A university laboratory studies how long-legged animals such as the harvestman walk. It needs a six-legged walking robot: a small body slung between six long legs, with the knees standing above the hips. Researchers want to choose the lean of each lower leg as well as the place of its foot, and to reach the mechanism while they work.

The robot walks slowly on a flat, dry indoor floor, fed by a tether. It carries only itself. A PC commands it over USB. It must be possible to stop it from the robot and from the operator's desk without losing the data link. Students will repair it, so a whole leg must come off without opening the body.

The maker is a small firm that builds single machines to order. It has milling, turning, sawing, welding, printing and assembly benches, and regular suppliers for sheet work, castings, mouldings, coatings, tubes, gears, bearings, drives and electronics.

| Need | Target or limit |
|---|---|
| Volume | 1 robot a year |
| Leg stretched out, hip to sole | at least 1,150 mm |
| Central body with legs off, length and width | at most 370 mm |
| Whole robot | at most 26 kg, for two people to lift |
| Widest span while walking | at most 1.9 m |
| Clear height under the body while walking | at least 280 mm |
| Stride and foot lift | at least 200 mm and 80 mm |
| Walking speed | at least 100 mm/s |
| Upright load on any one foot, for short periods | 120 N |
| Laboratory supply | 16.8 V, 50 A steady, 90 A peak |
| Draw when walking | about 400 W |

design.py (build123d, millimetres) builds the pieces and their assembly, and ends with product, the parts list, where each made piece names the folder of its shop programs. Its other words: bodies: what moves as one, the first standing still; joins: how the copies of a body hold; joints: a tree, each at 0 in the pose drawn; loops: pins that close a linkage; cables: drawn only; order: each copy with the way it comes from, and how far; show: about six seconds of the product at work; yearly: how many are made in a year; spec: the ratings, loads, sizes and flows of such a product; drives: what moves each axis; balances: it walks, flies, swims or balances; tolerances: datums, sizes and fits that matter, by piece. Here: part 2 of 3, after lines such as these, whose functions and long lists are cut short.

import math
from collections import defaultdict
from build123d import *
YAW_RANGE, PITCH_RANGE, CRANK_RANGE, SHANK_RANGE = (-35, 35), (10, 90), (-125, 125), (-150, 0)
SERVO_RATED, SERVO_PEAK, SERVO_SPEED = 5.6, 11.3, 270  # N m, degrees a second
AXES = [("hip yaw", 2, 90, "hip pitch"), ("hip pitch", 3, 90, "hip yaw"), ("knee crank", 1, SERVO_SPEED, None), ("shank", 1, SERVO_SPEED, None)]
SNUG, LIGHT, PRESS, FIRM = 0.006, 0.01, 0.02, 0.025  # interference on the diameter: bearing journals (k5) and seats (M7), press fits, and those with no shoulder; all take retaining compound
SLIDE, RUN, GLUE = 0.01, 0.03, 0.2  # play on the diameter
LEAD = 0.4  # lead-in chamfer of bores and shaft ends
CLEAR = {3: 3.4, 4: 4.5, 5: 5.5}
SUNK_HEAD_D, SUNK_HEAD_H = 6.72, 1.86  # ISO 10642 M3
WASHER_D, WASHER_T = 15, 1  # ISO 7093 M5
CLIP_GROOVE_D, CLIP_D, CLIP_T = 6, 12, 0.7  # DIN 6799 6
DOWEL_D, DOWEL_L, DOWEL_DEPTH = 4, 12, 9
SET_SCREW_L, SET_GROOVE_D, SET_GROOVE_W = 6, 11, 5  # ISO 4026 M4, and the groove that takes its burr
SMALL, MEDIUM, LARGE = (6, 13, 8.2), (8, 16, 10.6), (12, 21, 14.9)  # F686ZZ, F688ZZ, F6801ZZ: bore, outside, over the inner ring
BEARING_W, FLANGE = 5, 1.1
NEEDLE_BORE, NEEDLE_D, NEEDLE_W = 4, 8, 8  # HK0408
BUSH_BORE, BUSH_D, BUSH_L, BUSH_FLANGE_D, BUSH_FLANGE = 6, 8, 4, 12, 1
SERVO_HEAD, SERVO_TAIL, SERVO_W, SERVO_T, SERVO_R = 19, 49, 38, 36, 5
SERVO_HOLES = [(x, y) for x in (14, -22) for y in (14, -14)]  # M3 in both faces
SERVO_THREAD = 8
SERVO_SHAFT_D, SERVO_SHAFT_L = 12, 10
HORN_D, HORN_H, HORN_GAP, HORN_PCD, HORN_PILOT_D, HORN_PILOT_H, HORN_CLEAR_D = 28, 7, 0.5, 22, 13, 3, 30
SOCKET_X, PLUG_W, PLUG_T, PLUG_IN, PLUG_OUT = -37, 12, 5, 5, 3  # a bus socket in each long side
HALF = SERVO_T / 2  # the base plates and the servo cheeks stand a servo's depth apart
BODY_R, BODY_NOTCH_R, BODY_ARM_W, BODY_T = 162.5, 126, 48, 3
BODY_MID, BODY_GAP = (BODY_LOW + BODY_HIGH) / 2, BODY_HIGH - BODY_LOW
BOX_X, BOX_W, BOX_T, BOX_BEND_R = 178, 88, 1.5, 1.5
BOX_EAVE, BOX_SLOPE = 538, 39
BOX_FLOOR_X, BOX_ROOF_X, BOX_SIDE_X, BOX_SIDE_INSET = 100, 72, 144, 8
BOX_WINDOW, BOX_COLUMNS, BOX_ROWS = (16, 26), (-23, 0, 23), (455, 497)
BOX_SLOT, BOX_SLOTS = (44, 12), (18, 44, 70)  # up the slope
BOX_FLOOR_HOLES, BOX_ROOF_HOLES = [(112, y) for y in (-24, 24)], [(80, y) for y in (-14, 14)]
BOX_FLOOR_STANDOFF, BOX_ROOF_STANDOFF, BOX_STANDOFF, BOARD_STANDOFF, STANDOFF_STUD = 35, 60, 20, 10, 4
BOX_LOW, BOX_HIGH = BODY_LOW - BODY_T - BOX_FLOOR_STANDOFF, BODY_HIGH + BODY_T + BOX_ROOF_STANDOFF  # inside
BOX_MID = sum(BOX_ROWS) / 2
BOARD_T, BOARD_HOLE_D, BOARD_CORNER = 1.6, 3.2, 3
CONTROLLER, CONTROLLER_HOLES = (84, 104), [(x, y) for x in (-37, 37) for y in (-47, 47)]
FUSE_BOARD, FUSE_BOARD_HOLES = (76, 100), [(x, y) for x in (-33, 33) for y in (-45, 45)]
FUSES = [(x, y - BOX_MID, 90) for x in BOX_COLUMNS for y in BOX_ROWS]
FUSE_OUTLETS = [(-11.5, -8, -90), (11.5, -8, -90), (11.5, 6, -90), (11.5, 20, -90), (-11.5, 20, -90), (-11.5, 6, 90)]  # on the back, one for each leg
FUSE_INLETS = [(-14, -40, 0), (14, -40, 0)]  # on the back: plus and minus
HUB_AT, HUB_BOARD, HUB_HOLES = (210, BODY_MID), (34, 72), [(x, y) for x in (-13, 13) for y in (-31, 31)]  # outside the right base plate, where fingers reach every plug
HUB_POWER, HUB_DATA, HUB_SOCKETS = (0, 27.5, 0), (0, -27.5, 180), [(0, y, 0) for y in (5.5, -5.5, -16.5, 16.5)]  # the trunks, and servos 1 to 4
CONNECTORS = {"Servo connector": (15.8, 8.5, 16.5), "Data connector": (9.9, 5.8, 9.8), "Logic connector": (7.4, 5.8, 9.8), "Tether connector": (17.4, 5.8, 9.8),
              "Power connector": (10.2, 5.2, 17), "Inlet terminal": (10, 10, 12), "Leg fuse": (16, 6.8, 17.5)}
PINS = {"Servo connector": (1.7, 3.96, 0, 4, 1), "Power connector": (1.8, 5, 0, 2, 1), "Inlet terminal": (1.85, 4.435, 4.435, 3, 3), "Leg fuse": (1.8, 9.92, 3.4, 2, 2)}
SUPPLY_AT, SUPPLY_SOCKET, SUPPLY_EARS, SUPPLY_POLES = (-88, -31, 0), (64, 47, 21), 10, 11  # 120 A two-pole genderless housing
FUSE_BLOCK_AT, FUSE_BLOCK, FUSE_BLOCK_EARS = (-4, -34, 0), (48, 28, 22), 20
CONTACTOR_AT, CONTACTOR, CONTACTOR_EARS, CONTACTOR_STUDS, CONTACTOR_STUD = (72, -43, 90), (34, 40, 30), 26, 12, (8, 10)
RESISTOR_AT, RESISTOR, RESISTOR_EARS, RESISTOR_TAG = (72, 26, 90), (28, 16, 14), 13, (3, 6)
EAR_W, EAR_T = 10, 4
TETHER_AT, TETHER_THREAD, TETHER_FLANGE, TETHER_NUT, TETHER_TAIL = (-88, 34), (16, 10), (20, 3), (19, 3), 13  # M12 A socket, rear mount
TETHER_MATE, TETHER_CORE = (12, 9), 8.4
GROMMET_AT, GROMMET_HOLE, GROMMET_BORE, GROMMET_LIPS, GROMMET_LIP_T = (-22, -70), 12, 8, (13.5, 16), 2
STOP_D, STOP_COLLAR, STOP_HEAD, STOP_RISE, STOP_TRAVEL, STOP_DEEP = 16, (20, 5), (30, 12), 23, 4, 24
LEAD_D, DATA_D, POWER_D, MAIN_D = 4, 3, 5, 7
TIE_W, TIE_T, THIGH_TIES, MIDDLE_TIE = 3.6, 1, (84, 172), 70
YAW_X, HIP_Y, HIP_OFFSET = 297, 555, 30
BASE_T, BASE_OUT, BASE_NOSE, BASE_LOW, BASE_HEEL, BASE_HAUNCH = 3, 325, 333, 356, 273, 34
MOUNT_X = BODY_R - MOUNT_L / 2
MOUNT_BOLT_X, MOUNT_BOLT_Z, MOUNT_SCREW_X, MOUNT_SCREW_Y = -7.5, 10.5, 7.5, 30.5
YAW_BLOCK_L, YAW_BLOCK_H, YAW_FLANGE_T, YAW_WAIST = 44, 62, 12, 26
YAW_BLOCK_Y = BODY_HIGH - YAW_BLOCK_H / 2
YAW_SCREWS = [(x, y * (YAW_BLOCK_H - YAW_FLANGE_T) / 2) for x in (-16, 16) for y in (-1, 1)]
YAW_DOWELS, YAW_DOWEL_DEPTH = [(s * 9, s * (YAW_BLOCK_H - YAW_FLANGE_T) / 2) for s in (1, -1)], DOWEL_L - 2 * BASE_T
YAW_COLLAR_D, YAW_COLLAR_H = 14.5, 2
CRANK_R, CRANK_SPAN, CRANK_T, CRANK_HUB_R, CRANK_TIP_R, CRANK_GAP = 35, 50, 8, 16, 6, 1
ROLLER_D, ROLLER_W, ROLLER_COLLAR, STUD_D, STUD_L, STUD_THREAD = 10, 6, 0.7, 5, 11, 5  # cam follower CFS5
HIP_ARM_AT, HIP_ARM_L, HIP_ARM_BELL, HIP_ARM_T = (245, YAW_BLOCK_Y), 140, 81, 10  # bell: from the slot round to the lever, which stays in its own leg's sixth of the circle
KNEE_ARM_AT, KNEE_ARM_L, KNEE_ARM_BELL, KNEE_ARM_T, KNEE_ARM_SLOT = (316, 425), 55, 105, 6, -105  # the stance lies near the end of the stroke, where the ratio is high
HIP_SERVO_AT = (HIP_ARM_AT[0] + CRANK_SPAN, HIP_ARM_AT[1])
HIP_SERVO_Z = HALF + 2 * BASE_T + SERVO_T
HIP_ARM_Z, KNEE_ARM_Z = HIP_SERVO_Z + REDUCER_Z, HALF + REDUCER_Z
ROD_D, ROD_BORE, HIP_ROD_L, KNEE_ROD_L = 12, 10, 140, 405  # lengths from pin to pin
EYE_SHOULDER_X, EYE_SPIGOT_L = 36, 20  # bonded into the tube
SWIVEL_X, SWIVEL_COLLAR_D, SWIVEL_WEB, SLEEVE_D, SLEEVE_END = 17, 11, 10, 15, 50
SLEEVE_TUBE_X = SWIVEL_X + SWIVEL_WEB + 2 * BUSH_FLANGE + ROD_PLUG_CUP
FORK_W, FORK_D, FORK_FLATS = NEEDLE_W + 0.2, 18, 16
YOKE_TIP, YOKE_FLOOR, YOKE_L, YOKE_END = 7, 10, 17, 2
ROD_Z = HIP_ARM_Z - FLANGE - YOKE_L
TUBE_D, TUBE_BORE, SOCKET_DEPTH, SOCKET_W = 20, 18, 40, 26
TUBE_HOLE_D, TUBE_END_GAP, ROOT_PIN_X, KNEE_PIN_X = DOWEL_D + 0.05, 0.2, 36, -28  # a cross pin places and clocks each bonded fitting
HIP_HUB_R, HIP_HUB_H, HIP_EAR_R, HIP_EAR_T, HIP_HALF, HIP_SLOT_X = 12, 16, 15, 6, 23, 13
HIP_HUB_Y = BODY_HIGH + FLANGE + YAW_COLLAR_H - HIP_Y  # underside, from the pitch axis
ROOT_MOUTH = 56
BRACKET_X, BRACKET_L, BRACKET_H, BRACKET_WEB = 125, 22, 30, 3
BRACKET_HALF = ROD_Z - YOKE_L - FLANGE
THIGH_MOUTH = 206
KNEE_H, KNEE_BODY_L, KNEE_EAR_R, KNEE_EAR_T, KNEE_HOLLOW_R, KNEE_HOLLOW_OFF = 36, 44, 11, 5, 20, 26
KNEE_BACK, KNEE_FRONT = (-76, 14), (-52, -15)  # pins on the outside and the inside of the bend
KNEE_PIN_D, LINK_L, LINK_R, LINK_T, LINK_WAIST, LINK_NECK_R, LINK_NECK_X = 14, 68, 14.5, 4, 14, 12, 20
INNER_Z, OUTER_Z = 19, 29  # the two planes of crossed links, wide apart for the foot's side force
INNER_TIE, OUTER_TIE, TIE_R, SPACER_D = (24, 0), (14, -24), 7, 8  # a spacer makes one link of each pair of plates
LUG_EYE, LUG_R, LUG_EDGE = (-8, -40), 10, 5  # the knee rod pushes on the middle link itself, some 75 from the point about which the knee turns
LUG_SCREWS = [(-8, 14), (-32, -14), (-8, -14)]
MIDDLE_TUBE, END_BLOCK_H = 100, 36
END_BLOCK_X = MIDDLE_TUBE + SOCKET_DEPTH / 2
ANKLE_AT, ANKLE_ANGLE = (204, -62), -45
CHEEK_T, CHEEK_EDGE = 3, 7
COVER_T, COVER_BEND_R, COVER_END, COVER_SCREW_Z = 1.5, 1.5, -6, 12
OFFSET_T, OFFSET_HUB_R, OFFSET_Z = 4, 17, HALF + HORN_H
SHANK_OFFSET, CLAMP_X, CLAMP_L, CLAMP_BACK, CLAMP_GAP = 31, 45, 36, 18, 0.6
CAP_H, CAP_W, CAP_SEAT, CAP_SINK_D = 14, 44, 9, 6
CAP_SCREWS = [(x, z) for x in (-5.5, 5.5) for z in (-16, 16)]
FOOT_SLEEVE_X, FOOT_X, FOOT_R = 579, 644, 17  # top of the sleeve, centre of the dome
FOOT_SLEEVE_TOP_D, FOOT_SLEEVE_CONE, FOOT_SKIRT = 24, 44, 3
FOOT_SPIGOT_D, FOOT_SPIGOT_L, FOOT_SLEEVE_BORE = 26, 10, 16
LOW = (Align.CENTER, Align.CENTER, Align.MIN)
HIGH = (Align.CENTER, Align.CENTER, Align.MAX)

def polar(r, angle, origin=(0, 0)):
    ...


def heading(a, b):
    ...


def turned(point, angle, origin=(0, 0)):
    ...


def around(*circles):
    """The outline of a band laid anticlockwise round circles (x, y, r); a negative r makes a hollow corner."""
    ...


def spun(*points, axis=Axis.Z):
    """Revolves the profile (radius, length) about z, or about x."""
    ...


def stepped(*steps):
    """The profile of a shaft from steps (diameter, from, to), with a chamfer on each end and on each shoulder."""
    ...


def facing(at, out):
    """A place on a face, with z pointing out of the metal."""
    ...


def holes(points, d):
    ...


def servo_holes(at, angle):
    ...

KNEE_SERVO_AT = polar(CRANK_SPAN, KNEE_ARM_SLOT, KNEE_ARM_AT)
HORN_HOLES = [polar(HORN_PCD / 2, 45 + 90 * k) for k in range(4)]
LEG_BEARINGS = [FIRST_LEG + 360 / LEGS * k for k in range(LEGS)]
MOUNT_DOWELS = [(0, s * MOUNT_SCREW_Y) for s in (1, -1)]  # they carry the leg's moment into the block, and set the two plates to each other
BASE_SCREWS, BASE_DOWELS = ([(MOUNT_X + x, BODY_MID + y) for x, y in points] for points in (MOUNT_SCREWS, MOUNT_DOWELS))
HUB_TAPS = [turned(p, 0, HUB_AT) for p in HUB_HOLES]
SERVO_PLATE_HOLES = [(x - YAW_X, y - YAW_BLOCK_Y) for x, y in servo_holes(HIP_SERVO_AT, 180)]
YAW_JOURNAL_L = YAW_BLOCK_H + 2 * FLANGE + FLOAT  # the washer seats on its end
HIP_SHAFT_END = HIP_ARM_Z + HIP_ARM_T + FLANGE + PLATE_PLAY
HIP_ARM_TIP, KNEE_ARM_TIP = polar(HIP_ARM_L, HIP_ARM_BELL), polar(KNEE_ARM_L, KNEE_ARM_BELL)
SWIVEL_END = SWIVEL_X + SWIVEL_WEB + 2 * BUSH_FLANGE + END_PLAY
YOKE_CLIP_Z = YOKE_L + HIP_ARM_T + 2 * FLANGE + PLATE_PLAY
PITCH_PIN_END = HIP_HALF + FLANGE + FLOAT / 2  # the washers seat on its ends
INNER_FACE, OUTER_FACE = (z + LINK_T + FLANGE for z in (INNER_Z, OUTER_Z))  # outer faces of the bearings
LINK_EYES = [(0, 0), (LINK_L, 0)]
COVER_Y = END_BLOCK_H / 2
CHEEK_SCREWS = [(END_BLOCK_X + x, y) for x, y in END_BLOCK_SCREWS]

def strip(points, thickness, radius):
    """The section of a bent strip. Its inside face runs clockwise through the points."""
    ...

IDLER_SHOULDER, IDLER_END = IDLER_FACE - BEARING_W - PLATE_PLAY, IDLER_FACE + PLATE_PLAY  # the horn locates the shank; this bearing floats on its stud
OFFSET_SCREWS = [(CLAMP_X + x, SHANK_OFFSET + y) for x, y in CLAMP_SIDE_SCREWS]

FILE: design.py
FOOT_END = -FOOT_SKIRT - FOOT_SPIGOT_L
FOOT_SPIGOT = [(FOOT_SPIGOT_D / 2 - LEAD, FOOT_END), (FOOT_SPIGOT_D / 2, FOOT_END + LEAD), (FOOT_SPIGOT_D / 2, -FOOT_SKIRT), (FOOT_R, -FOOT_SKIRT)]


def make_foot():
    with BuildPart() as foot:
        with BuildSketch(Plane.XZ):
            with BuildLine():
                CenterArc((0, 0), FOOT_R, 0, 90)
                Polyline((0, FOOT_R), (0, FOOT_END), *FOOT_SPIGOT, (FOOT_R, 0))
            make_face()
        revolve(axis=Axis.Z)
    return foot.part


# ================================================================ fuse box and boards
BOX_INSIDE = BOX_X - BOX_T
BOX_RIDGE = (BOX_INSIDE - (BOX_HIGH - BOX_EAVE) / math.tan(math.radians(BOX_SLOPE)), BOX_HIGH)
BOX_PATH = [(BOX_ROOF_X, BOX_HIGH), BOX_RIDGE, (BOX_INSIDE, BOX_EAVE), (BOX_INSIDE, BOX_LOW), (BOX_FLOOR_X, BOX_LOW)]
BOX_STRIP_W = BOX_W - 2 * (BOX_BEND_R + BOX_T)
BOX_SIDE_PATH = [(BOX_SIDE_X, BOX_W / 2 - BOX_T), (BOX_INSIDE, BOX_W / 2 - BOX_T), (BOX_INSIDE, BOX_T - BOX_W / 2), (BOX_SIDE_X, BOX_T - BOX_W / 2)]
BOX_CORNER_R = 2


def make_fuse_box():
    front = Plane((BOX_INSIDE, 0, 0), x_dir=(0, 0, -1), z_dir=(1, 0, 0))
    slope = Plane((BOX_INSIDE, BOX_EAVE, 0), x_dir=(0, 0, -1), z_dir=polar(1, 90 - BOX_SLOPE))
    with BuildPart() as box:
        extrude(strip(BOX_PATH, BOX_T, BOX_BEND_R), BOX_STRIP_W / 2, both=True)
        sides = Plane.XZ.offset(BOX_SIDE_INSET - BOX_EAVE) * strip(BOX_SIDE_PATH, BOX_T, BOX_BEND_R)
        extrude(sides, BOX_EAVE - BOX_LOW - 2 * BOX_SIDE_INSET, dir=(0, -1, 0))
        with BuildSketch(front):
            with Locations(*((x, y + BOX_MID) for x, y, _ in FUSES)):
                RectangleRounded(*BOX_WINDOW, BOX_CORNER_R)
            with Locations(*((x, y + BOX_MID) for x, y in FUSE_BOARD_HOLES)):
                Circle(CLEAR[3] / 2)
        with BuildSketch(slope):
            with Locations(*((0, y) for y in BOX_SLOTS)):
                RectangleRounded(*BOX_SLOT, BOX_CORNER_R)
        extrude(amount=BOX_T, mode=Mode.SUBTRACT)
        with Locations(*(facing((x, y, z), (0, 1, 0)) for y, spots in ((BOX_LOW, BOX_FLOOR_HOLES), (BOX_HIGH + BOX_T, BOX_ROOF_HOLES)) for x, z in spots)):
            Hole(CLEAR[3] / 2, BOX_T)
    return box.part


def board(size, mounting, *connectors):
    with BuildPart() as pcb:
        with BuildSketch():
            RectangleRounded(*size, BOARD_CORNER)
        extrude(amount=BOARD_T)
        holes(mounting, BOARD_HOLE_D)
        for name, spots in connectors:
            with Locations(*(Location((x, y), angle) for x, y, angle in spots)), GridLocations(*PINS[name][1:]):
                Hole(PINS[name][0] / 2)
    return pcb.part


def make_controller_board():
    return board(CONTROLLER, CONTROLLER_HOLES)


def make_fuse_board():
    return board(FUSE_BOARD, FUSE_BOARD_HOLES, ("Leg fuse", FUSES), ("Power connector", FUSE_OUTLETS), ("Inlet terminal", FUSE_INLETS))


def make_hub_board():
    return board(HUB_BOARD, HUB_HOLES, ("Servo connector", HUB_SOCKETS), ("Power connector", [HUB_POWER]))


# ================================================================ bought parts
def make_connector(name):
    """The board's socket with its keyed plug in, or the fuse in its holder."""
    length, width, height = CONNECTORS[name]
    with BuildPart() as connector:
        Box(length, width, 0.6 * height, align=LOW)
        Box(length - 1.6, width - 1.6, height, align=LOW)
    return connector.part


def make_standoff(length, stud):
    with BuildPart() as standoff:
        with BuildSketch():
            RegularPolygon(2.75, 6, major_radius=False)
        extrude(amount=length)
        with Locations((0, 0, length)):
            Hole(1.5, 8 if stud else length)
        if stud:
            Cylinder(1.5, stud, align=HIGH)
    return standoff.part


def eared(size, ears, radius):
    """A unit's housing on z = 0, with a screw ear on each side."""
    Box(*size, align=LOW)
    fillet(edges().filter_by(Axis.Z), radius)
    with BuildSketch(mode=Mode.PRIVATE) as foot:
        SlotCenterToCenter(2 * ears, EAR_W, rotation=90)
    extrude(foot.sketch, EAR_T)
    holes([(0, s * ears) for s in (1, -1)], CLEAR[3])


def make_contactor():
    with BuildPart() as contactor:
        eared(CONTACTOR, CONTACTOR_EARS, 4)
        with Locations(*(facing((CONTACTOR[0] / 2, k * CONTACTOR_STUDS, CONTACTOR[2] / 2), (1, 0, 0)) for k in (-1, 0, 1))):
            Cylinder(CONTACTOR_STUD[0] / 2, CONTACTOR_STUD[1], align=LOW)  # the studs under their boots
    return contactor.part


def make_fuse_block():
    """With its lid shut over both fuses and their studs."""
    with BuildPart() as block:
        eared(FUSE_BLOCK, FUSE_BLOCK_EARS, 3)
    return block.part


def make_brake_resistor():
    with BuildPart() as resistor:
        eared(RESISTOR, RESISTOR_EARS, 1)
        with Locations((0, 0, RESISTOR[2] / 2)):
            Cylinder(RESISTOR_TAG[0] / 2, RESISTOR[0] + 2 * RESISTOR_TAG[1], rotation=(0, 90, 0))
    return resistor.part


def make_supply_socket():
    length, width, height = SUPPLY_SOCKET
    with BuildPart() as socket:
        Box(*SUPPLY_SOCKET, align=LOW)
        fillet(socket.edges().filter_by(Axis.X), 2)
        with Locations(*((-length / 2, s * SUPPLY_POLES, 0.65 * height) for s in (1, -1))):
            Box(0.7 * length, 0.36 * width, 0.45 * height, mode=Mode.SUBTRACT)
        holes([(0, s * SUPPLY_EARS) for s in (1, -1)], CLEAR[3])
    return socket.part


def make_tether_socket():
    """The flange seats on z = 0, and the plug comes from +z."""
    (d, face), (flange_d, flange_t) = TETHER_THREAD, TETHER_FLANGE
    with BuildPart() as socket:
        spun(*stepped((d, -TETHER_TAIL, -flange_t), (flange_d, -flange_t, 0), (d, 0, face)))
        with BuildSketch(Plane.XY.offset(face)):
            Circle(TETHER_MATE[0] / 2)
            Circle(TETHER_CORE / 2, mode=Mode.SUBTRACT)
        extrude(amount=-TETHER_MATE[1], mode=Mode.SUBTRACT)
    return socket.part


def make_grommet():
    """The plate's underside is z = 0; the small lip is pushed through from above."""
    with BuildPart() as grommet:
        spun(*stepped((GROMMET_LIPS[0], -GROMMET_LIP_T, 0), (GROMMET_HOLE, 0, BODY_T), (GROMMET_LIPS[1], BODY_T, BODY_T + GROMMET_LIP_T)))
        holes([(0, 0)], GROMMET_BORE)
    return grommet.part


def make_stop_body():
    with BuildPart() as body:
        spun(*stepped((STOP_D - 1, -STOP_DEEP, -10), (STOP_D, -10, 0), (STOP_COLLAR[0], 0, STOP_COLLAR[1])))
        with Locations((0, 0, STOP_COLLAR[1])):
            Hole(6.1, 4 + STOP_TRAVEL)
    return body.part


def make_stop_head():
    with BuildPart() as head:
        with Locations((0, 0, STOP_RISE)):
            Cylinder(STOP_HEAD[0] / 2, STOP_HEAD[1], align=HIGH)
            fillet(head.edges().group_by(Axis.Z)[-1], 6)
            Cylinder(6, STOP_RISE - STOP_COLLAR[1] + 4, align=HIGH)
    return head.part


def make_cable_tie():
    """Drawn shut round a tube and the lead that lies on it, toward +x."""
    lead = (TUBE_D + LEAD_D) / 2 + 0.1
    with BuildPart() as tie:
        extrude(around((0, 0, TUBE_D / 2 + TIE_T), (lead, 0, LEAD_D / 2 + 0.1 + TIE_T)), TIE_W / 2, both=True)
        with Locations((0, TUBE_D / 2 + 2)):
            Box(4, 3.6, TIE_W + 1.4)
        extrude(around((0, 0, TUBE_D / 2), (lead, 0, LEAD_D / 2 + 0.1)), TIE_W, both=True, mode=Mode.SUBTRACT)
    return tie.part


def make_servo_case():
    with BuildPart() as case:
        with BuildSketch():
            with Locations(((SERVO_HEAD - SERVO_TAIL) / 2, 0)):
                RectangleRounded(SERVO_HEAD + SERVO_TAIL, SERVO_W, SERVO_R)
        extrude(amount=-SERVO_T)
        chamfer(case.edges().filter_by(Plane.XY), 0.8)
        with Locations(*(facing((x, y, z), (0, 0, s)) for x, y in SERVO_HOLES for z, s in ((0, 1), (-SERVO_T, -1)))):
            Hole(1.5, SERVO_THREAD)
        with Locations(facing((0, 0, -SERVO_T), (0, 0, -1))):
            Hole(2, SERVO_THREAD + 2)  # for an idler
        Hole((SERVO_SHAFT_D + RUN) / 2, SERVO_SHAFT_L + 0.1)
        with Locations(*((SOCKET_X, s * SERVO_W / 2, -HALF) for s in (1, -1))):
            Box(PLUG_T, 2 * PLUG_IN, PLUG_W, mode=Mode.SUBTRACT)
    return case.part


def make_servo_horn():
    with BuildPart() as horn:
        spun(*stepped((SERVO_SHAFT_D, -SERVO_SHAFT_L, HORN_GAP), (HORN_D, HORN_GAP, HORN_H), (HORN_PILOT_D - 2 * RUN, HORN_H, HORN_H + HORN_PILOT_H)))
        holes(HORN_HOLES, 3)
    return horn.part


def make_servo_plug():
    with BuildPart() as plug:
        with Locations((0, (PLUG_OUT - PLUG_IN) / 2, 0)):
            Box(PLUG_T + 2 * PRESS, PLUG_IN + PLUG_OUT, PLUG_W)
    return plug.part


def make_inner_ring(size):
    with BuildPart() as ring:
        spun((size[0] / 2, FLANGE - BEARING_W), (size[2] / 2, FLANGE - BEARING_W), (size[2] / 2, FLANGE), (size[0] / 2, FLANGE))
    return ring.part


def make_outer_ring(size):
    """With its shields and balls; the flange seats on z = 0."""
    inside, race, r, low = size[2] / 2 + 0.02, size[1] / 2 - 1, size[1] / 2, FLANGE - BEARING_W
    with BuildPart() as ring:
        spun((inside, low + 0.3), (race, low + 0.3), (race, low), (r - 0.2, low), (r, low + 0.2), (r, 0), (r + 1, 0), (r + 1, FLANGE), (race, FLANGE), (race, FLANGE - 0.3), (inside, FLANGE - 0.3))
    return ring.part


def make_needle_bearing():
    with BuildPart() as bearing:
        Cylinder(NEEDLE_D / 2, NEEDLE_W)
        Hole((NEEDLE_BORE + RUN) / 2)
    return bearing.part


def make_bush():
    with BuildPart() as bush:
        spun((BUSH_BORE / 2, BUSH_FLANGE - BUSH_L), (BUSH_D / 2, BUSH_FLANGE - BUSH_L), (BUSH_D / 2, 0), (BUSH_FLANGE_D / 2, 0), (BUSH_FLANGE_D / 2, BUSH_FLANGE), (BUSH_BORE / 2, BUSH_FLANGE))
    return bush.part


def hex_socket(top, flats, depth):
    with BuildSketch(Plane.XY.offset(top), mode=Mode.PRIVATE) as key:
        RegularPolygon(flats / 2, 6, major_radius=False)
    extrude(key.sketch, -depth, mode=Mode.SUBTRACT)


def make_cam_follower():
    with BuildPart() as follower:
        spun(*stepped((STUD_D, -STUD_L, 0), (7.5, 0, ROLLER_COLLAR), (ROLLER_D, ROLLER_COLLAR, ROLLER_COLLAR + ROLLER_W)))
        hex_socket(ROLLER_COLLAR + ROLLER_W, 2.5, 2.5)
    return follower.part


def make_nut(d, flats, height):
    with BuildPart() as nut:
        with BuildSketch():
            RegularPolygon(flats / 2, 6, major_radius=False)
        extrude(amount=height)
        Hole(d / 2)
    return nut.part


def make_set_screw():
    with BuildPart() as screw:
        spun(*stepped((4, -SET_SCREW_L, 0)))
        hex_socket(0, 2, 2.3)
    return screw.part


def make_button_screw(d, length):
    r, h = 0.95 * d, 0.55 * d
    with BuildPart() as screw:
        with BuildSketch(Plane.XZ):
            with BuildLine():
                Polyline((0.45 * d, h), (0, h), (0, -length), (d / 2, -length), (d / 2, 0), (r, 0), (r, 0.15 * h))
                RadiusArc((r, 0.15 * h), (0.45 * d, h), -1.1 * d)
            make_face()
        revolve(axis=Axis.Z)
        hex_socket(h, {3: 2, 4: 2.5, 5: 3}[d], 0.35 * d)
    return screw.part


def make_cap_screw(d, length):
    with BuildPart() as screw:
        Cylinder(d / 2, length, align=HIGH)
        Cylinder(0.75 * d + 0.5, d, align=LOW)
        hex_socket(d, {3: 2.5, 4: 3, 5: 4}[d], 0.55 * d)
    return screw.part


def make_sunk_screw(length):
    with BuildPart() as screw:
        spun((0, -length), (1.5, -length), (1.5, -SUNK_HEAD_H), (SUNK_HEAD_D / 2, 0), (0, 0))
        hex_socket(0, 2, 1.1)
    return screw.part


def make_dowel(length):
    with BuildPart() as dowel:
        spun(*stepped((DOWEL_D, 0, length)))
    return dowel.part


def make_e_clip():
    with BuildPart() as clip:
        with BuildSketch():
            Circle(CLIP_D / 2)
            Circle(CLIP_GROOVE_D / 2, mode=Mode.SUBTRACT)
            with Locations((CLIP_D / 2, 0)):
                Rectangle(CLIP_D, 0.85 * CLIP_GROOVE_D, mode=Mode.SUBTRACT)
        extrude(amount=CLIP_T)
    return clip.part


THIGH_TUBE_X = ROOT_MOUTH - SOCKET_DEPTH
THIGH_TUBE_L = THIGH_MOUTH + SOCKET_DEPTH - THIGH_TUBE_X
MIDDLE_TUBE_L = MIDDLE_TUBE + 2 * SOCKET_DEPTH
THIGH_TUBE_PINS = [(ROOT_PIN_X - THIGH_TUBE_X, (1, 0, 0)), (BRACKET_X - THIGH_TUBE_X, (0, 1, 0)), (THIGH_MOUTH - KNEE_PIN_X - THIGH_TUBE_X, (1, 0, 0))]
MIDDLE_TUBE_PINS = [(SOCKET_DEPTH + x, (1, 0, 0)) for x in (KNEE_PIN_X, END_BLOCK_X)]
SHANK_TUBE_X = CLAMP_X - CLAMP_L / 2
SHANK_TUBE_L = FOOT_SLEEVE_X + SOCKET_DEPTH - SHANK_TUBE_X


# ================================================================ linkage
THIGH_BACK, THIGH_FRONT = ((THIGH_MOUTH - x, y) for x, y in (KNEE_BACK, KNEE_FRONT))


def meet(a, to_a, b, to_b, hand):
    """The point at these distances from a and b, left (1) or right (-1) of the line from a to b."""
    span = math.dist(a, b)
    return polar(to_a, heading(a, b) + hand * math.degrees(math.acos((to_a**2 + span**2 - to_b**2) / (2 * to_a * span))), a)


def solve(miss, low, high):
    """Where miss changes its sign between low and high."""
    for _ in range(50):
        middle = (low + high) / 2
        low, high = (middle, high) if (miss(middle) > 0) == (miss(low) > 0) else (low, middle)
    return low


def knee(outer):
    """For the outer link's angle on the thigh: the inner link's angle, and the middle link's origin and angle."""
    back = polar(LINK_L, outer, THIGH_FRONT)
    front = meet(THIGH_BACK, LINK_L, back, math.dist(KNEE_BACK, KNEE_FRONT), -1)
    angle = (heading(back, front) - heading(KNEE_BACK, KNEE_FRONT) + 270) % 360 - 270
    return heading(THIGH_BACK, front), turned(KNEE_BACK, angle + 180, back), angle


def on_middle_link(point, outer):
    """Where a point of the middle link lies, seen from the thigh."""
    _, origin, angle = knee(outer)
    return turned(point, angle, origin)


def foot_at(pitch, outer, ankle):
    """Centre of the foot's dome, from the yaw axis and the floor."""
    return turned(on_middle_link(turned((FOOT_X, SHANK_OFFSET), ankle, ANKLE_AT), outer), pitch, (HIP_OFFSET, HIP_Y))


def rod_tops(yaw, pitch, outer):
    """Upper joints of the two hip rods and the knee rod, in the base."""
    def in_base(point, z):
        x, y = turned(point, pitch, (HIP_OFFSET, HIP_Y))
        x, z = turned((x, z), -yaw, (YAW_X, 0))
        return x, y, z

    return in_base((BRACKET_X, 0), ROD_Z), in_base((BRACKET_X, 0), -ROD_Z), in_base(on_middle_link(LUG_EYE, outer), 0)


def reducer_angles(yaw, pitch, outer):
    """For each of the three reducers: the swing of its arm and the turn of its crank from mid-stroke."""
    links = [(HIP_ARM_AT, HIP_ARM_L, HIP_ARM_BELL, HIP_ROD_L, s * ROD_Z, 1) for s in (1, -1)] + [(KNEE_ARM_AT, KNEE_ARM_L, KNEE_ARM_SLOT + KNEE_ARM_BELL, KNEE_ROD_L, 0, -1)]
    angles = []
    for (at, arm, middle, rod, z, hand), top in zip(links, rod_tops(yaw, pitch, outer)):
        swing = heading(at, meet(at, arm, top[:2], math.sqrt(rod**2 - (top[2] - z) ** 2), hand)) - middle
        angles.append((swing, swing + math.degrees(math.asin(CRANK_SPAN / CRANK_R * math.sin(math.radians(swing))))))
    return angles


def standing(yaw, pitch, shank):
    """Yaw, pitch, outer link and ankle angles that put the foot on the floor."""
    outer = solve(lambda a: foot_at(pitch, a, shank - pitch - knee(a)[2])[1] - FOOT_R, -35, 20)
    return yaw, pitch, outer, shank - pitch - knee(outer)[2]


def driven(pose):
    """The angles of a leg's four driven axes: yaw, pitch, knee crank and shank."""
    return *pose[:2], reducer_angles(*pose[:3])[2][1], pose[3]


# ================================================================ assembly
places, bodies = defaultdict(list), {"frame": []}
joins, joints, loops, drives, cables, order = [], [], [], [], [], []
ALONG_X, ALONG_Y, OVER = Rot(0, 90, 0), Rot(-90, 0, 0), Rot(180, 0, 0)  # turn z onto x, y and -z
LEG_BODIES = "hip", "thigh", "outer link", "inner link", "middle link", "shank"
DRIVES, ROD_BODIES = ("right hip", "left hip", "knee"), ("cross", "rod", "swivel", "head")
BEARINGS = {SMALL: "Small bearing", MEDIUM: "Medium bearing", LARGE: "Large bearing"}


def at(point, angle=0, z=0):
    return Pos(*point, z) * Rot(0, 0, angle)


def side(s, z):
    """On one side of the leg's plane, facing outward."""
    return Pos(0, 0, s * z) * (OVER if s < 0 else Pos())


def flat_on(s, z, thickness):
    """A plate on one side of the leg's plane, its inner face at z."""
    return Pos(0, 0, z if s > 0 else -z - thickness)


def point(place, *xyz):
    return list((place * Pos(*xyz or (0, 0, 0))).position)


def way(place, *xyz):
    return list((place * Pos(*xyz or (0, 0, 1))).position - place.position)


def copy(piece, place, body):
    places[piece].append(place)
    name = f"{piece}-{len(places[piece])}"
    bodies.setdefault(body, []).append(name)
    return name


def put(steps, names, come=None, travel=0):
    steps.append({"put": names, "from": come, "travel": travel} if come else {"put": names})


def fit(steps, piece, place, body, travel=0, come=(0, 0, 1), join=None):
    """Adds a copy and its step: it comes from a direction of its own; join: (the other copy, how)."""
    name = copy(piece, place, body)
    put(steps, [name], travel and way(place, *come), travel)
    if join:
        joins.append([name, *join])
    return name


def screws(steps, piece, spots, body):
    """Screws that go in the same way."""
    put(steps, [copy(piece, spot, body) for spot in spots], way(spots[0]), 25)


def built(steps, name, inner, come=None, travel=0):
    """What was put together aside goes in as one."""
    steps.append({"group": name, "steps": inner})
    put(steps, ["@" + name], come, travel)


def bearing(steps, size, place, housing, body, shaft_body, path=None):
    rings = [copy(BEARINGS[size] + " outer ring", place, body), copy(BEARINGS[size] + " inner ring", place, shaft_body)]
    steps.append({"put": rings, "path": path} if path else {"put": rings, "from": way(place), "travel": 8})
    joins.append([rings[0], housing, "press"])
    return rings[1]


def span(ends, drawn):
    return [round(end - drawn, 1) for end in ends]


def hinge(name, on, moves, place, **more):
    joints.append({"name": name, "type": "hinge", "on": on, "moves": moves, "at": point(place), "axis": way(place), **more})


def lead(d, finish, *through):
    """through: (body, frame, point, direction), the last two in that frame."""
    cables.append({"d": d, "finish": finish, "through": [[body, point(frame, *p), way(frame, *Vector(to).normalized())] for body, frame, p, to in through]})


def connector(steps, piece, board_name, board_at, spot, back=False):
    """Solders a connector on. Gives the place where its lead leaves it."""
    place = board_at * at(spot[:2], spot[2]) * (OVER if back else Pos(0, 0, BOARD_T))
    fit(steps, piece, place, "frame", 8, join=(board_name, "solder"))
    return place * Pos(0, 0, CONNECTORS[piece][2])


def leaving(place):
    return "frame", place, (0, 0, 0), (0, 0, 1)


def entering(place, body="frame"):
    return body, place, (0, 0, 0), (0, 0, -1)


def servo(steps, place, body, horn_at, output):
    pair = [copy("Servo case", place, body), copy("Servo horn", horn_at, output)]
    put(steps, pair, way(place), 10)
    return pair


def rod_frames(name, start, end, low, high):
    """The four bodies of a drive rod between two points; low, high: the directions of the pivots that carry its end pieces."""
    start, end, low, high = map(Vector, (start, end, low, high))
    along = (end - start).normalized()
    cross, head = (Plane(p, x_dir=along - axis * along.dot(axis), z_dir=axis) for p, axis in ((start, low), (end, high)))
    planes = cross, Plane(start, x_dir=along, z_dir=cross.y_dir), Plane(end, x_dir=-along, z_dir=head.y_dir), head
    return {f"{name} {part}": plane.location for part, plane in zip(ROD_BODIES, planes)}


def leg_frames(n, pose):
    """Where each body of a leg lies in a pose."""
    yaw, pitch, outer, ankle = pose
    inner, origin, bend = knee(outer)
    base = Rot(0, 0, LEG_BEARINGS[n - 1]) * Rot(90, 0, 0)
    hip = base * Pos(YAW_X, HIP_Y, 0) * Rot(0, yaw, 0)
    thigh = hip * at((HIP_OFFSET, 0), pitch)
    middle = thigh * at(origin, bend)
    frames = dict(zip(LEG_BODIES, (hip, thigh, thigh * at(THIGH_FRONT, outer), thigh * at(THIGH_BACK, inner), middle, middle * at(ANKLE_AT, ankle))))
    for name, s, (swing, crank), top in zip(DRIVES, (1, -1, 0), reducer_angles(yaw, pitch, outer), rod_tops(yaw, pitch, outer)):
        pivot, axle, slot, tip = (HIP_ARM_AT, HIP_SERVO_AT, 0, HIP_ARM_TIP) if s else (KNEE_ARM_AT, KNEE_SERVO_AT, KNEE_ARM_SLOT, KNEE_ARM_TIP)
        frames[f"{name} arm"] = arm = base * at(pivot, slot + swing)
        frames[f"{name} crank"] = base * at(axle, slot + crank) * (side(s, HIP_SERVO_Z) if s else side(1, HALF))
        frames.update(rod_frames(name, point(arm, *tip, s * ROD_Z), point(base, *top), way(base, 0, 0, s or 1), way(thigh, 0, 0, -s or 1)))
    return {"frame": base, **{f"leg {n} {name}": frame for name, frame in frames.items()}}


def add_rod(name, frames, arm, link, hip):
    """A drive rod with its universal joint at the arm and its three-pivot ball joint at the leg's link. Gives its steps."""
    steps, (cross, rod, swivel, head) = [], (f"{name} {part}" for part in ROD_BODIES)
    forks, eye_at, top = (frames[cross], frames[head]), frames[rod], frames[swivel]
    sleeve_at = top * Pos(SWIVEL_X + BUSH_FLANGE, 0, 0) * ALONG_X
    sleeve = fit(steps, "Swivel sleeve", sleeve_at, rod)
    fit(steps, "Swivel bush", sleeve_at * OVER, rod, 6, join=(sleeve, "press"))
    fit(steps, "Swivel bush", sleeve_at * Pos(0, 0, SWIVEL_WEB), rod, 30, join=(sleeve, "press"))
    eyes = [None, fit(steps, "Swivel eye", top, swivel, 20, (-1, 0, 0))]
    fit(steps, "End screw M4, thread lock", top * Pos(SWIVEL_END, 0, 0) * ALONG_X, swivel, 35)
    plug = fit(steps, "Rod plug", top * Pos(SLEEVE_TUBE_X, 0, 0) * ALONG_X, rod, 25)
    shaft_name = fit(steps, "Hip rod tube" if hip else "Knee rod tube", eye_at * Pos(EYE_SHOULDER_X, 0, 0) * ALONG_X, rod, 25, (0, 0, -1), (sleeve, "glue"))
    joins.append([plug, shaft_name, "glue"])
    eyes[0] = fit(steps, "Rod eye", eye_at, rod, 25, (-1, 0, 0), (shaft_name, "glue"))
    ends = []
    for piece, fork, eye_name, place, eye_body, body in zip(("Yoke", "Yoke") if hip else ("Arm trunnion", "Lug trunnion"), forks, eyes, (eye_at, top), (rod, swivel), (cross, head)):
        fit(steps, "Needle bearing", place, eye_body, 12, join=(eye_name, "press"))
        ends.append(copy(piece, fork, body))
        put(steps, ends[-1:], way(place, -1, 0, 0), 25)
        fit(steps, "Eye pin", fork * ALONG_Y * Pos(0, 0, -FORK_FLATS / 2), body, 20, join=(ends[-1], "press"))
    hinge(f"{name} universal a", arm, cross, forks[0])
    hinge(f"{name} universal b", cross, rod, eye_at)
    hinge(f"{name} ball a", rod, swivel, top * ALONG_X)
    hinge(f"{name} ball b", swivel, head, top)
    for z in (0, YOKE_L + HIP_ARM_T) if hip else (SOCKET_W / 2 + 2, -SOCKET_W / 2 - 2):
        loops.append({"between": [head, link], "at": point(forks[1], 0, 0, z), "axis": way(forks[1])})
    return steps

def add_leg(n, pose):
    yaw, pitch, outer, ankle = pose
    leg, frames = f"leg {n}", leg_frames(n, pose)
    HIP, THIGH, OUTER, INNER, MIDDLE, SHANK = links = [f"{leg} {part}" for part in LEG_BODIES]
    names = [f"{leg} {part}" for part in DRIVES]
    arms, cranks = [f"{name} arm" for name in names], [f"{name} crank" for name in names]
    base, hip, thigh, outer_link, inner_link, middle, shank, *arm_at = (frames[body] for body in ("frame", *links, *arms))
    servo_at = [base * at(HIP_SERVO_AT, 180) * side(s, HIP_SERVO_Z) for s in (1, -1)] + [base * at(KNEE_SERVO_AT, 0, HALF)]
    steps, servos = [], []

    def shaft_end(steps, spot, body):
        fit(steps, "Shaft washer", spot, body, 10)
        fit(steps, "End screw M5, thread lock", spot * Pos(0, 0, WASHER_T), body, 15)

    def cross_pin(steps, place, body, fitting):
        """Pressed in to the middle while the glue is wet."""
        fit(steps, "Tube pin", place * Pos(0, 0, -SOCKET_W / 2), body, 35, join=(fitting, "press"))

    # base: the side plates, closed round the mount block, the yaw unit, both arm shafts and the knee servo
    sides = {}
    for s in (1, -1):
        sides[s] = inner = []
        plate = fit(inner, "Base plate", base * flat_on(s, HALF, BASE_T), "frame")
        bearing(inner, LARGE, base * at(KNEE_ARM_AT) * side(s, HALF + BASE_T), plate, "frame", arms[2])
    built(steps, f"{leg} left side", sides[-1])
    inner, mount_at = [], base * Pos(MOUNT_X, BODY_MID, 0)
    mount = fit(inner, "Mount block", mount_at, "frame")
    for s in (1, -1):
        fit(inner, "Dowel", mount_at * Pos(MOUNT_BOLT_X, s * (BODY_GAP / 2 - DOWEL_DEPTH), 0) * Rot(-90 * s, 0, 0), "frame", 15, join=(mount, "press"))
        for p in MOUNT_DOWELS:
            fit(inner, "Dowel", mount_at * at(p) * side(s, HALF - DOWEL_DEPTH), "frame", 15, join=(mount, "press"))
    built(steps, f"{leg} mount", inner, way(base), 10)
    inner, top, block_at = [], [], base * Pos(YAW_X, YAW_BLOCK_Y, 0)
    block = fit(inner, "Yaw block", block_at, "frame")
    upper_ring, _ = (bearing(inner, LARGE, block_at * ALONG_Y * side(s, YAW_BLOCK_H / 2), block, "frame", HIP) for s in (1, -1))
    for s in (1, -1):
        for p in YAW_DOWELS:
            fit(inner, "Dowel", block_at * at(p) * side(s, HALF - YAW_DOWEL_DEPTH), "frame", 15, join=(block, "press"))
    hip_link = fit(top, "Hip link", hip, HIP)
    spindle = hip * Pos(0, HIP_HUB_Y - YAW_COLLAR_H, 0) * ALONG_Y
    yaw_shaft = fit(top, "Yaw shaft", spindle, HIP, 20, (0, 0, -1), (hip_link, "press"))
    joins.append([upper_ring, yaw_shaft, "glue"])  # retaining compound: the upper bearing locates the shaft, and the lower one floats
    shaft_end(top, spindle * Pos(0, 0, YAW_COLLAR_H + HIP_HUB_H), HIP)
    built(inner, f"{leg} hip link", top, way(spindle), 70)
    shaft_end(inner, spindle * side(-1, YAW_JOURNAL_L), HIP)
    built(steps, f"{leg} yaw unit", inner, way(base), 10)
    fit(steps, "Hip arm shaft", base * at(HIP_ARM_AT), "frame", 75)
    fit(steps, "Knee arm shaft", arm_at[2], arms[2], 25)
    knee_servo = servo(steps, servo_at[2], "frame", frames[cranks[2]], cranks[2])
    built(steps, f"{leg} right side", sides[1], way(base), 75)
    for k, s in enumerate((1, -1)):
        screws(steps, "Frame screw M4, thread lock", [base * at(p) * side(s, HALF + BASE_T) for p in BASE_SCREWS], "frame")
        screws(steps, "Plate screw M3, thread lock", [base * at(p) * side(s, HALF + BASE_T) for p in servo_holes(KNEE_SERVO_AT, 0)], "frame")
        inner = []
        plate = fit(inner, "Servo plate", block_at * flat_on(s, HALF + BASE_T, BASE_T), "frame")
        servos.append(servo(inner, servo_at[k], "frame", frames[cranks[k]], cranks[k]))
        screws(inner, "Plate screw M3, thread lock", [block_at * at(p) * side(s, HALF + BASE_T) * OVER for p in SERVO_PLATE_HOLES], "frame")
        built(steps, plate, inner, way(base, 0, 0, s), 10)
        screws(steps, "Yaw block screw M4, thread lock", [block_at * at(p) * side(s, HALF + 2 * BASE_T) for p in YAW_SCREWS], "frame")
    servos.append(knee_servo)
    screws(steps, "Board standoff", [base * at(p, 0, HALF + BASE_T) for p in HUB_TAPS], "frame")
    hub_at, parts = base * at(HUB_AT, 0, HALF + BASE_T + BOARD_STANDOFF), []
    hub = fit(parts, "Hub board", hub_at, "frame")
    outlets = [connector(parts, "Servo connector", hub, hub_at, spot) for spot in HUB_SOCKETS]
    power_in, data_in = (connector(parts, piece, hub, hub_at, spot) for piece, spot in (("Power connector", HUB_POWER), ("Data connector", HUB_DATA)))
    built(steps, hub, parts, way(hub_at), 25)
    screws(steps, "Short screw M3", [hub_at * at(p, 0, BOARD_T) for p in HUB_HOLES], "frame")
    rollers = []
    for k in range(3):
        crank = frames[cranks[k]] * Pos(0, 0, HORN_H)
        rollers.append(crank * Pos(CRANK_R, 0, CRANK_T))
        inner = []
        name = fit(inner, "Crank", crank, cranks[k])
        fit(inner, "Cam follower", rollers[k], cranks[k], 15)
        fit(inner, "Follower nut M5, thread lock", crank * Pos(CRANK_R, 0, 0) * OVER, cranks[k], 10)
        built(steps, name, inner, way(crank), 10)
        screws(steps, "Crank screw M3, thread lock", [crank * at(p, 0, CRANK_T) for p in HORN_HOLES], cranks[k])

    # thigh
    def knee_socket(inner, place, body, tube_name, long_pin):
        socket = fit(inner, "Knee socket", place, body, 45, (-1, 0, 0), (tube_name, "glue"))
        cross_pin(inner, place * Pos(KNEE_PIN_X, 0, 0), body, socket)
        for p in (KNEE_BACK, KNEE_FRONT):
            fit(inner, "Long knee pin" if p == long_pin else "Short knee pin", place * at(p), body, 50, join=(socket, "glue"))

    inner = []
    root = fit(inner, "Root socket", thigh, THIGH)
    thigh_tube = fit(inner, "Thigh tube", thigh * Pos(THIGH_TUBE_X, 0, 0) * ALONG_X, THIGH, 45, join=(root, "glue"))
    cross_pin(inner, thigh * Pos(ROOT_PIN_X, 0, 0), THIGH, root)
    bracket_at = thigh * Pos(BRACKET_X, 0, 0)
    bracket = fit(inner, "Rod bracket", bracket_at, THIGH, 140, (1, 0, 0), (thigh_tube, "glue"))
    cross_pin(inner, bracket_at * ALONG_Y, THIGH, bracket)
    for name, s in zip(names, (1, -1)):
        seat = bracket_at * side(s, BRACKET_HALF - HIP_ARM_T) * OVER
        bearing(inner, MEDIUM, seat, bracket, THIGH, f"{name} head", [way(seat, 0, 0, BEARING_W), way(seat, 25, 0, 0)])
        bearing(inner, MEDIUM, bracket_at * side(s, BRACKET_HALF), bracket, THIGH, f"{name} head")
    knee_socket(inner, thigh * Pos(THIGH_MOUTH, 0, 0) * Rot(0, 180, 0), THIGH, thigh_tube, KNEE_FRONT)
    built(steps, f"{leg} thigh", inner, way(thigh, 1, 0, 0), 35)
    fit(steps, "Pitch pin", thigh, THIGH, 50)
    fit(steps, "Set screw M4, thread lock", thigh * ALONG_Y * side(-1, SET_GROOVE_D / 2 + SET_SCREW_L), THIGH, 15)
    for s in (1, -1):
        bearing(steps, LARGE, thigh * side(s, HIP_HALF), hip_link, HIP, THIGH)
        shaft_end(steps, thigh * side(s, PITCH_PIN_END), THIGH)

    # middle link with the fourth servo, and the shank on it
    lower = []
    middle_tube = fit(lower, "Middle tube", middle * Pos(-SOCKET_DEPTH, 0, 0) * ALONG_X, MIDDLE)
    knee_socket(lower, middle, MIDDLE, middle_tube, KNEE_BACK)
    end_at = middle * Pos(END_BLOCK_X, 0, 0)
    cross_pin(lower, end_at, MIDDLE, fit(lower, "End block", end_at, MIDDLE, 45, (1, 0, 0), (middle_tube, "glue")))
    servo_at.append(middle * at(ANKLE_AT, ANKLE_ANGLE, HALF))
    for s in (-1, 1):
        fit(lower, "Servo cheek", middle * flat_on(s, HALF, CHEEK_T), MIDDLE, 15, (0, 0, s))
        if s < 0:
            servos.append(servo(lower, servo_at[3], MIDDLE, shank * Pos(0, 0, HALF), SHANK))
        screws(lower, "Plate screw M3, thread lock", [middle * at(p) * side(s, HALF + CHEEK_T) for p in CHEEK_SCREWS + servo_holes(ANKLE_AT, ANKLE_ANGLE)], MIDDLE)
    fit(lower, "Servo cover", middle, MIDDLE, 10, (0, 1, 0))
    screws(lower, "Short screw M3", [middle * Pos(END_BLOCK_X, COVER_Y + COVER_T, s * COVER_SCREW_Z) * ALONG_Y for s in (1, -1)], MIDDLE)
    idler = middle * at(ANKLE_AT) * side(-1, HALF)
    fit(lower, "Idler stud", idler, MIDDLE, 10)
    inner = []
    idler_bracket = fit(inner, "Idler bracket", shank * flat_on(-1, OFFSET_Z, OFFSET_T), SHANK)
    bearing(inner, LARGE, shank * side(-1, OFFSET_Z + OFFSET_T), idler_bracket, SHANK, MIDDLE)
    built(lower, f"{leg} idler bracket", inner, way(idler), 10)
    fit(lower, "Shaft washer", idler * Pos(0, 0, IDLER_END), MIDDLE, 10)
    fit(lower, "Idler screw M4, thread lock", idler * Pos(0, 0, IDLER_END + WASHER_T), MIDDLE, 25)
    clamp_at = shank * Pos(CLAMP_X, SHANK_OFFSET, 0)
    clamp = fit(lower, "Shank clamp", clamp_at, SHANK, 40, (1, 0, 0))
    fit(lower, "Offset bracket", shank * flat_on(1, OFFSET_Z, OFFSET_T), SHANK, 10)
    screws(lower, "Plate screw M3, thread lock", [shank * at(p, 0, OFFSET_Z + OFFSET_T) for p in HORN_HOLES], SHANK)
    for s in (1, -1):
        screws(lower, "Frame screw M4, thread lock", [shank * at(p) * side(s, OFFSET_Z + OFFSET_T) for p in OFFSET_SCREWS], SHANK)
    inner, down = [], shank * Pos(0, SHANK_OFFSET, 0) * ALONG_X
    shank_tube = fit(inner, "Shank tube", down * Pos(0, 0, SHANK_TUBE_X), SHANK)
    fit(inner, "Shank plug", down * Pos(0, 0, SHANK_TUBE_X), SHANK, 40, (0, 0, -1), (shank_tube, "glue"))
    sleeve = fit(inner, "Foot sleeve", down * Pos(0, 0, FOOT_SLEEVE_X), SHANK, 45, join=(shank_tube, "glue"))
    fit(inner, "Foot", down * Pos(0, 0, FOOT_X), SHANK, 15, join=(sleeve, "glue"))
    built(lower, f"{leg} shank", inner, way(shank, 0, 1, 0), 30)
    cap = fit(lower, "Shank cap", clamp_at, SHANK, 20, (0, 1, 0))
    screws(lower, "Clamp screw M3, thread lock", [clamp_at * Pos(x, CAP_SEAT, z) * ALONG_Y for x, z in CAP_SCREWS], SHANK)
    joins.extend([[clamp, shank_tube, "clamp"], [cap, shank_tube, "clamp"]])

    # knee: the two pairs of crossed links, the knee rod between its lugs, and the knee arms
    def link_plate(piece, place, z, s, body, tie):
        inner = []
        plate = fit(inner, piece, place * flat_on(s, z, LINK_T), body)
        for p, other in eyes:
            bearing(inner, LARGE, place * at(p) * side(s, z + LINK_T), plate, body, other)
        if s < 0:
            fit(inner, f"{piece} spacer", place * at(tie), body, 10)
            fit(inner, "Spacer screw M4, thread lock", place * at(tie) * side(s, z + LINK_T), body, 15)
        built(steps, plate, inner, way(place, 0, 0, s), 2 * z + 15)
        if s > 0:
            fit(steps, "Spacer screw M4, thread lock", place * at(tie) * side(s, z + LINK_T), body, 15)

    def pin_ends(place, z):
        for s in (1, -1):
            for p, other in eyes:
                shaft_end(steps, place * at(p) * side(s, z), other)

    def rod_lug(s):
        inner = []
        plate = fit(inner, "Rod lug", middle * flat_on(s, SOCKET_W / 2, LINK_T), MIDDLE)
        ring = bearing(inner, SMALL, middle * at(LUG_EYE) * side(s, SOCKET_W / 2) * OVER, plate, MIDDLE, f"{names[2]} head")
        joins.append([ring, f"Lug trunnion-{n}", "press"])
        built(steps, plate, inner, way(middle, 0, 0, s), 12)
        screws(steps, "Plate screw M3, thread lock", [middle * at(p) * side(s, SOCKET_W / 2 + LINK_T) for p in LUG_SCREWS], MIDDLE)

    eyes = list(zip(LINK_EYES, (THIGH, MIDDLE)))
    link_plate("Inner link", inner_link, INNER_Z, -1, INNER, INNER_TIE)
    built(steps, f"{leg} lower leg", lower, way(thigh), 20)
    link_plate("Inner link", inner_link, INNER_Z, 1, INNER, INNER_TIE)
    pin_ends(inner_link, INNER_FACE)
    for s in (-1, 1):
        link_plate("Outer link", outer_link, OUTER_Z, s, OUTER, OUTER_TIE)
    pin_ends(outer_link, OUTER_FACE)
    hinge(f"{leg} hip yaw", "frame", HIP, hip * ALONG_Y, range=span(YAW_RANGE, yaw))
    hinge(f"{leg} hip pitch", HIP, THIGH, thigh, range=span(PITCH_RANGE, pitch))
    hinge(f"{leg} knee", THIGH, OUTER, outer_link)  # the outer link turns 54 of the knee's 120 degrees
    hinge(f"{leg} knee outer pin", OUTER, MIDDLE, outer_link * at(LINK_EYES[1]))
    hinge(f"{leg} knee inner pin", THIGH, INNER, inner_link)
    loops.append({"between": [INNER, MIDDLE], "at": point(inner_link, LINK_L, 0, 0), "axis": way(inner_link)})
    hinge(f"{leg} shank", MIDDLE, SHANK, shank, range=span(SHANK_RANGE, ankle))  # it folds right in with the leg held out; in the stance the controller stops it short of the base
    for k in range(3):
        stroke = {"range": span(CRANK_RANGE, driven(pose)[2])} if k == 2 else {}
        hinge(cranks[k], "frame", cranks[k], base * at((HIP_SERVO_AT, HIP_SERVO_AT, KNEE_SERVO_AT)[k]), **stroke)
        hinge(arms[k], "frame", arms[k], arm_at[k])
        loops.append({"type": "slot", "between": [arms[k], cranks[k]], "at": point(rollers[k], 0, 0, ROLLER_COLLAR + ROLLER_W / 2), "axis": way(base), "along": way(arm_at[k], 1, 0, 0)})
    rod_lug(-1)
    built(steps, f"{names[2]} rod", add_rod(names[2], frames, arms[2], MIDDLE, False), way(thigh), 12)
    rod_lug(1)
    outside = KNEE_ARM_Z + KNEE_ARM_T
    for s in (1, -1):
        inner = []
        arm = fit(inner, "Knee arm", arm_at[2] * flat_on(s, KNEE_ARM_Z, KNEE_ARM_T), arms[2])
        bearing(inner, SMALL, arm_at[2] * at(KNEE_ARM_TIP) * side(s, outside), arm, arms[2], f"{names[2]} cross")
        built(steps, arm, inner, way(base, 0, 0, s), 12)
        shaft_end(steps, arm_at[2] * side(s, outside), arms[2])
        fit(steps, "End screw M4, thread lock", arm_at[2] * at(KNEE_ARM_TIP) * side(s, outside + FLANGE), f"{names[2]} cross", 15)

    # hip rods and hip arms
    for k, s in enumerate((1, -1)):
        built(steps, f"{names[k]} rod", add_rod(names[k], frames, arms[k], THIGH, True), way(thigh, 0, 0, s), 20)
        clip = bracket_at * side(-s, YOKE_CLIP_Z - ROD_Z)
        fit(steps, "E-clip", clip, f"{names[k]} head", 20, (-1, 0, 0))
        inner = []
        arm = fit(inner, "Hip arm", arm_at[k] * flat_on(s, HIP_ARM_Z, HIP_ARM_T), arms[k])
        for p, size, other in (((0, 0), LARGE, "frame"), (HIP_ARM_TIP, MEDIUM, f"{names[k]} cross")):
            for t in (1, -1):
                bearing(inner, size, arm_at[k] * at(p, 0, s * (HIP_ARM_Z + HIP_ARM_T / 2)) * side(t, HIP_ARM_T / 2), arm, arms[k], other)
        built(steps, arm, inner, way(base, 0, 0, s), 18)
        shaft_end(steps, base * at(HIP_ARM_AT) * side(s, HIP_SHAFT_END), "frame")
        fit(steps, "E-clip", frames[f"{names[k]} cross"] * Pos(0, 0, YOKE_CLIP_Z), f"{names[k]} cross", 20, (-1, 0, 0))

    # servo leads
    ends = []
    for place, s, body, pair in zip(servo_at, (-1, 1, 1, -1), ("frame", "frame", "frame", MIDDLE), servos):
        socket = place * Pos(SOCKET_X, s * SERVO_W / 2, -HALF) * Rot(0, 0, 90 - 90 * s)
        fit(steps, "Servo plug", socket, body, 12, (0, 1, 0), (pair[0], "press"))
        ends.append(entering(socket * Pos(0, PLUG_OUT, 0) * ALONG_Y, body))
    on_tube, over_socket, across = (TUBE_D + LEAD_D) / 2 + 0.1, KNEE_H / 2 + LEAD_D, HIP_SERVO_Z - HALF

    def on_base(p, to):
        return "frame", base, p, to

    lead(LEAD_D, "black rubber", leaving(outlets[0]), on_base((224, 504, 64), (1, 0.6, 0)), on_base((262, 530, 48), (1, 0.3, -0.3)), on_base((317, 535, across), (1, 0, 0)), ends[0])
    lead(LEAD_D, "black rubber", leaving(outlets[1]), on_base((197, 486, 62), (-1, 0, 0)), on_base((184, 487, 49), (0, 0, -1)), on_base((194, 494, -20), (0.4, 0.3, -1)),
         on_base((240, 524, -across), (1, 0.5, 0)), on_base((317, 535, -across), (1, 0, 0)), ends[1])
    lead(LEAD_D, "black rubber", leaving(outlets[2]), on_base((222, 464, 64), (1, -0.9, 0)), on_base((232, 440, 24), (0.1, -0.4, -1)), on_base((250, 420, 2), (1, -0.7, -0.3)), ends[2])
    lead(LEAD_D, "black rubber", leaving(outlets[3]), on_base((222, 519, 65), (1, 1, 0)), on_base((228, 556, 32), (-0.2, 1, -0.8)),
         on_base((240, 604, 0), (1, 0.2, -0.1)), on_base((284, 578, 0), (1, -0.2, 0)),  # slack for the hip's whole range
         (THIGH, thigh, (ROOT_MOUTH, SOCKET_W / 2 + LEAD_D, 0), (1, -0.2, 0)), (THIGH, thigh, (THIGH_TIES[0], on_tube, 0), (1, 0, 0)),
         (THIGH, thigh, (BRACKET_X, BRACKET_H / 2 + LEAD_D, 0), (1, 0, 0)), (THIGH, thigh, (THIGH_TIES[1], on_tube, 0), (1, 0, 0)),
         (THIGH, thigh, (THIGH_MOUTH + 10, over_socket + 2, 0), (1, 0.3, 0)), (THIGH, thigh, (THIGH_BACK[0], 36, 0), (1, -0.1, 0)),
         (MIDDLE, middle, (KNEE_BACK[0], 36, 0), (1, 0.1, 0)), (MIDDLE, middle, (-10, over_socket + 2, 0), (1, -0.3, 0)),
         (MIDDLE, middle, (30, 0, on_tube + 5), (1, -0.7, 0)), (MIDDLE, middle, (MIDDLE_TIE, -on_tube, 0), (1, 0, 0)),
         (MIDDLE, middle, (112, -34, 0), (0.7, -0.7, 0)), (MIDDLE, middle, (140, -60, 0), (1, -0.3, 0)), ends[3])
    for place, body, name in [(thigh * Pos(x, 0, 0) * ALONG_X * Rot(0, 0, 90), THIGH, thigh_tube) for x in THIGH_TIES] + [(middle * Pos(MIDDLE_TIE, 0, 0) * ALONG_X * Rot(0, 0, -90), MIDDLE, middle_tube)]:
        tie = copy("Cable tie", place, body)
        steps.append({"put": [tie], "in_place": "tied"})
        joins.append([tie, name, "tie"])

    for pair, (axis, gearing, speed, partner) in zip(servos, AXES):
        drives.append({"joint": f"{leg} {axis}", "by": pair, "rated": round(SERVO_RATED * gearing, 1), "peak": round(SERVO_PEAK * gearing, 1),
                       "speed": speed, **({"with": f"{leg} {partner}"} if partner else {})})
    # each trunk comes through the mount block and the plate's window; unplugged, it stays behind when the leg is drawn off
    return steps, ([on_base((MOUNT_X, 502, -2), (1, 0, 0)), on_base((183, 500, 32), (0, 0, 1)), on_base((183, 500, 50), (0, 0, 1)), on_base((196.5, 509, 66), (3, 2, 0)), entering(power_in)],
                   [on_base((MOUNT_X, 478, -2), (1, 0, 0)), on_base((184, 475, 32), (0, 0, 1)), on_base((197, 469, 57), (1, -0.45, 0)), entering(data_in)])
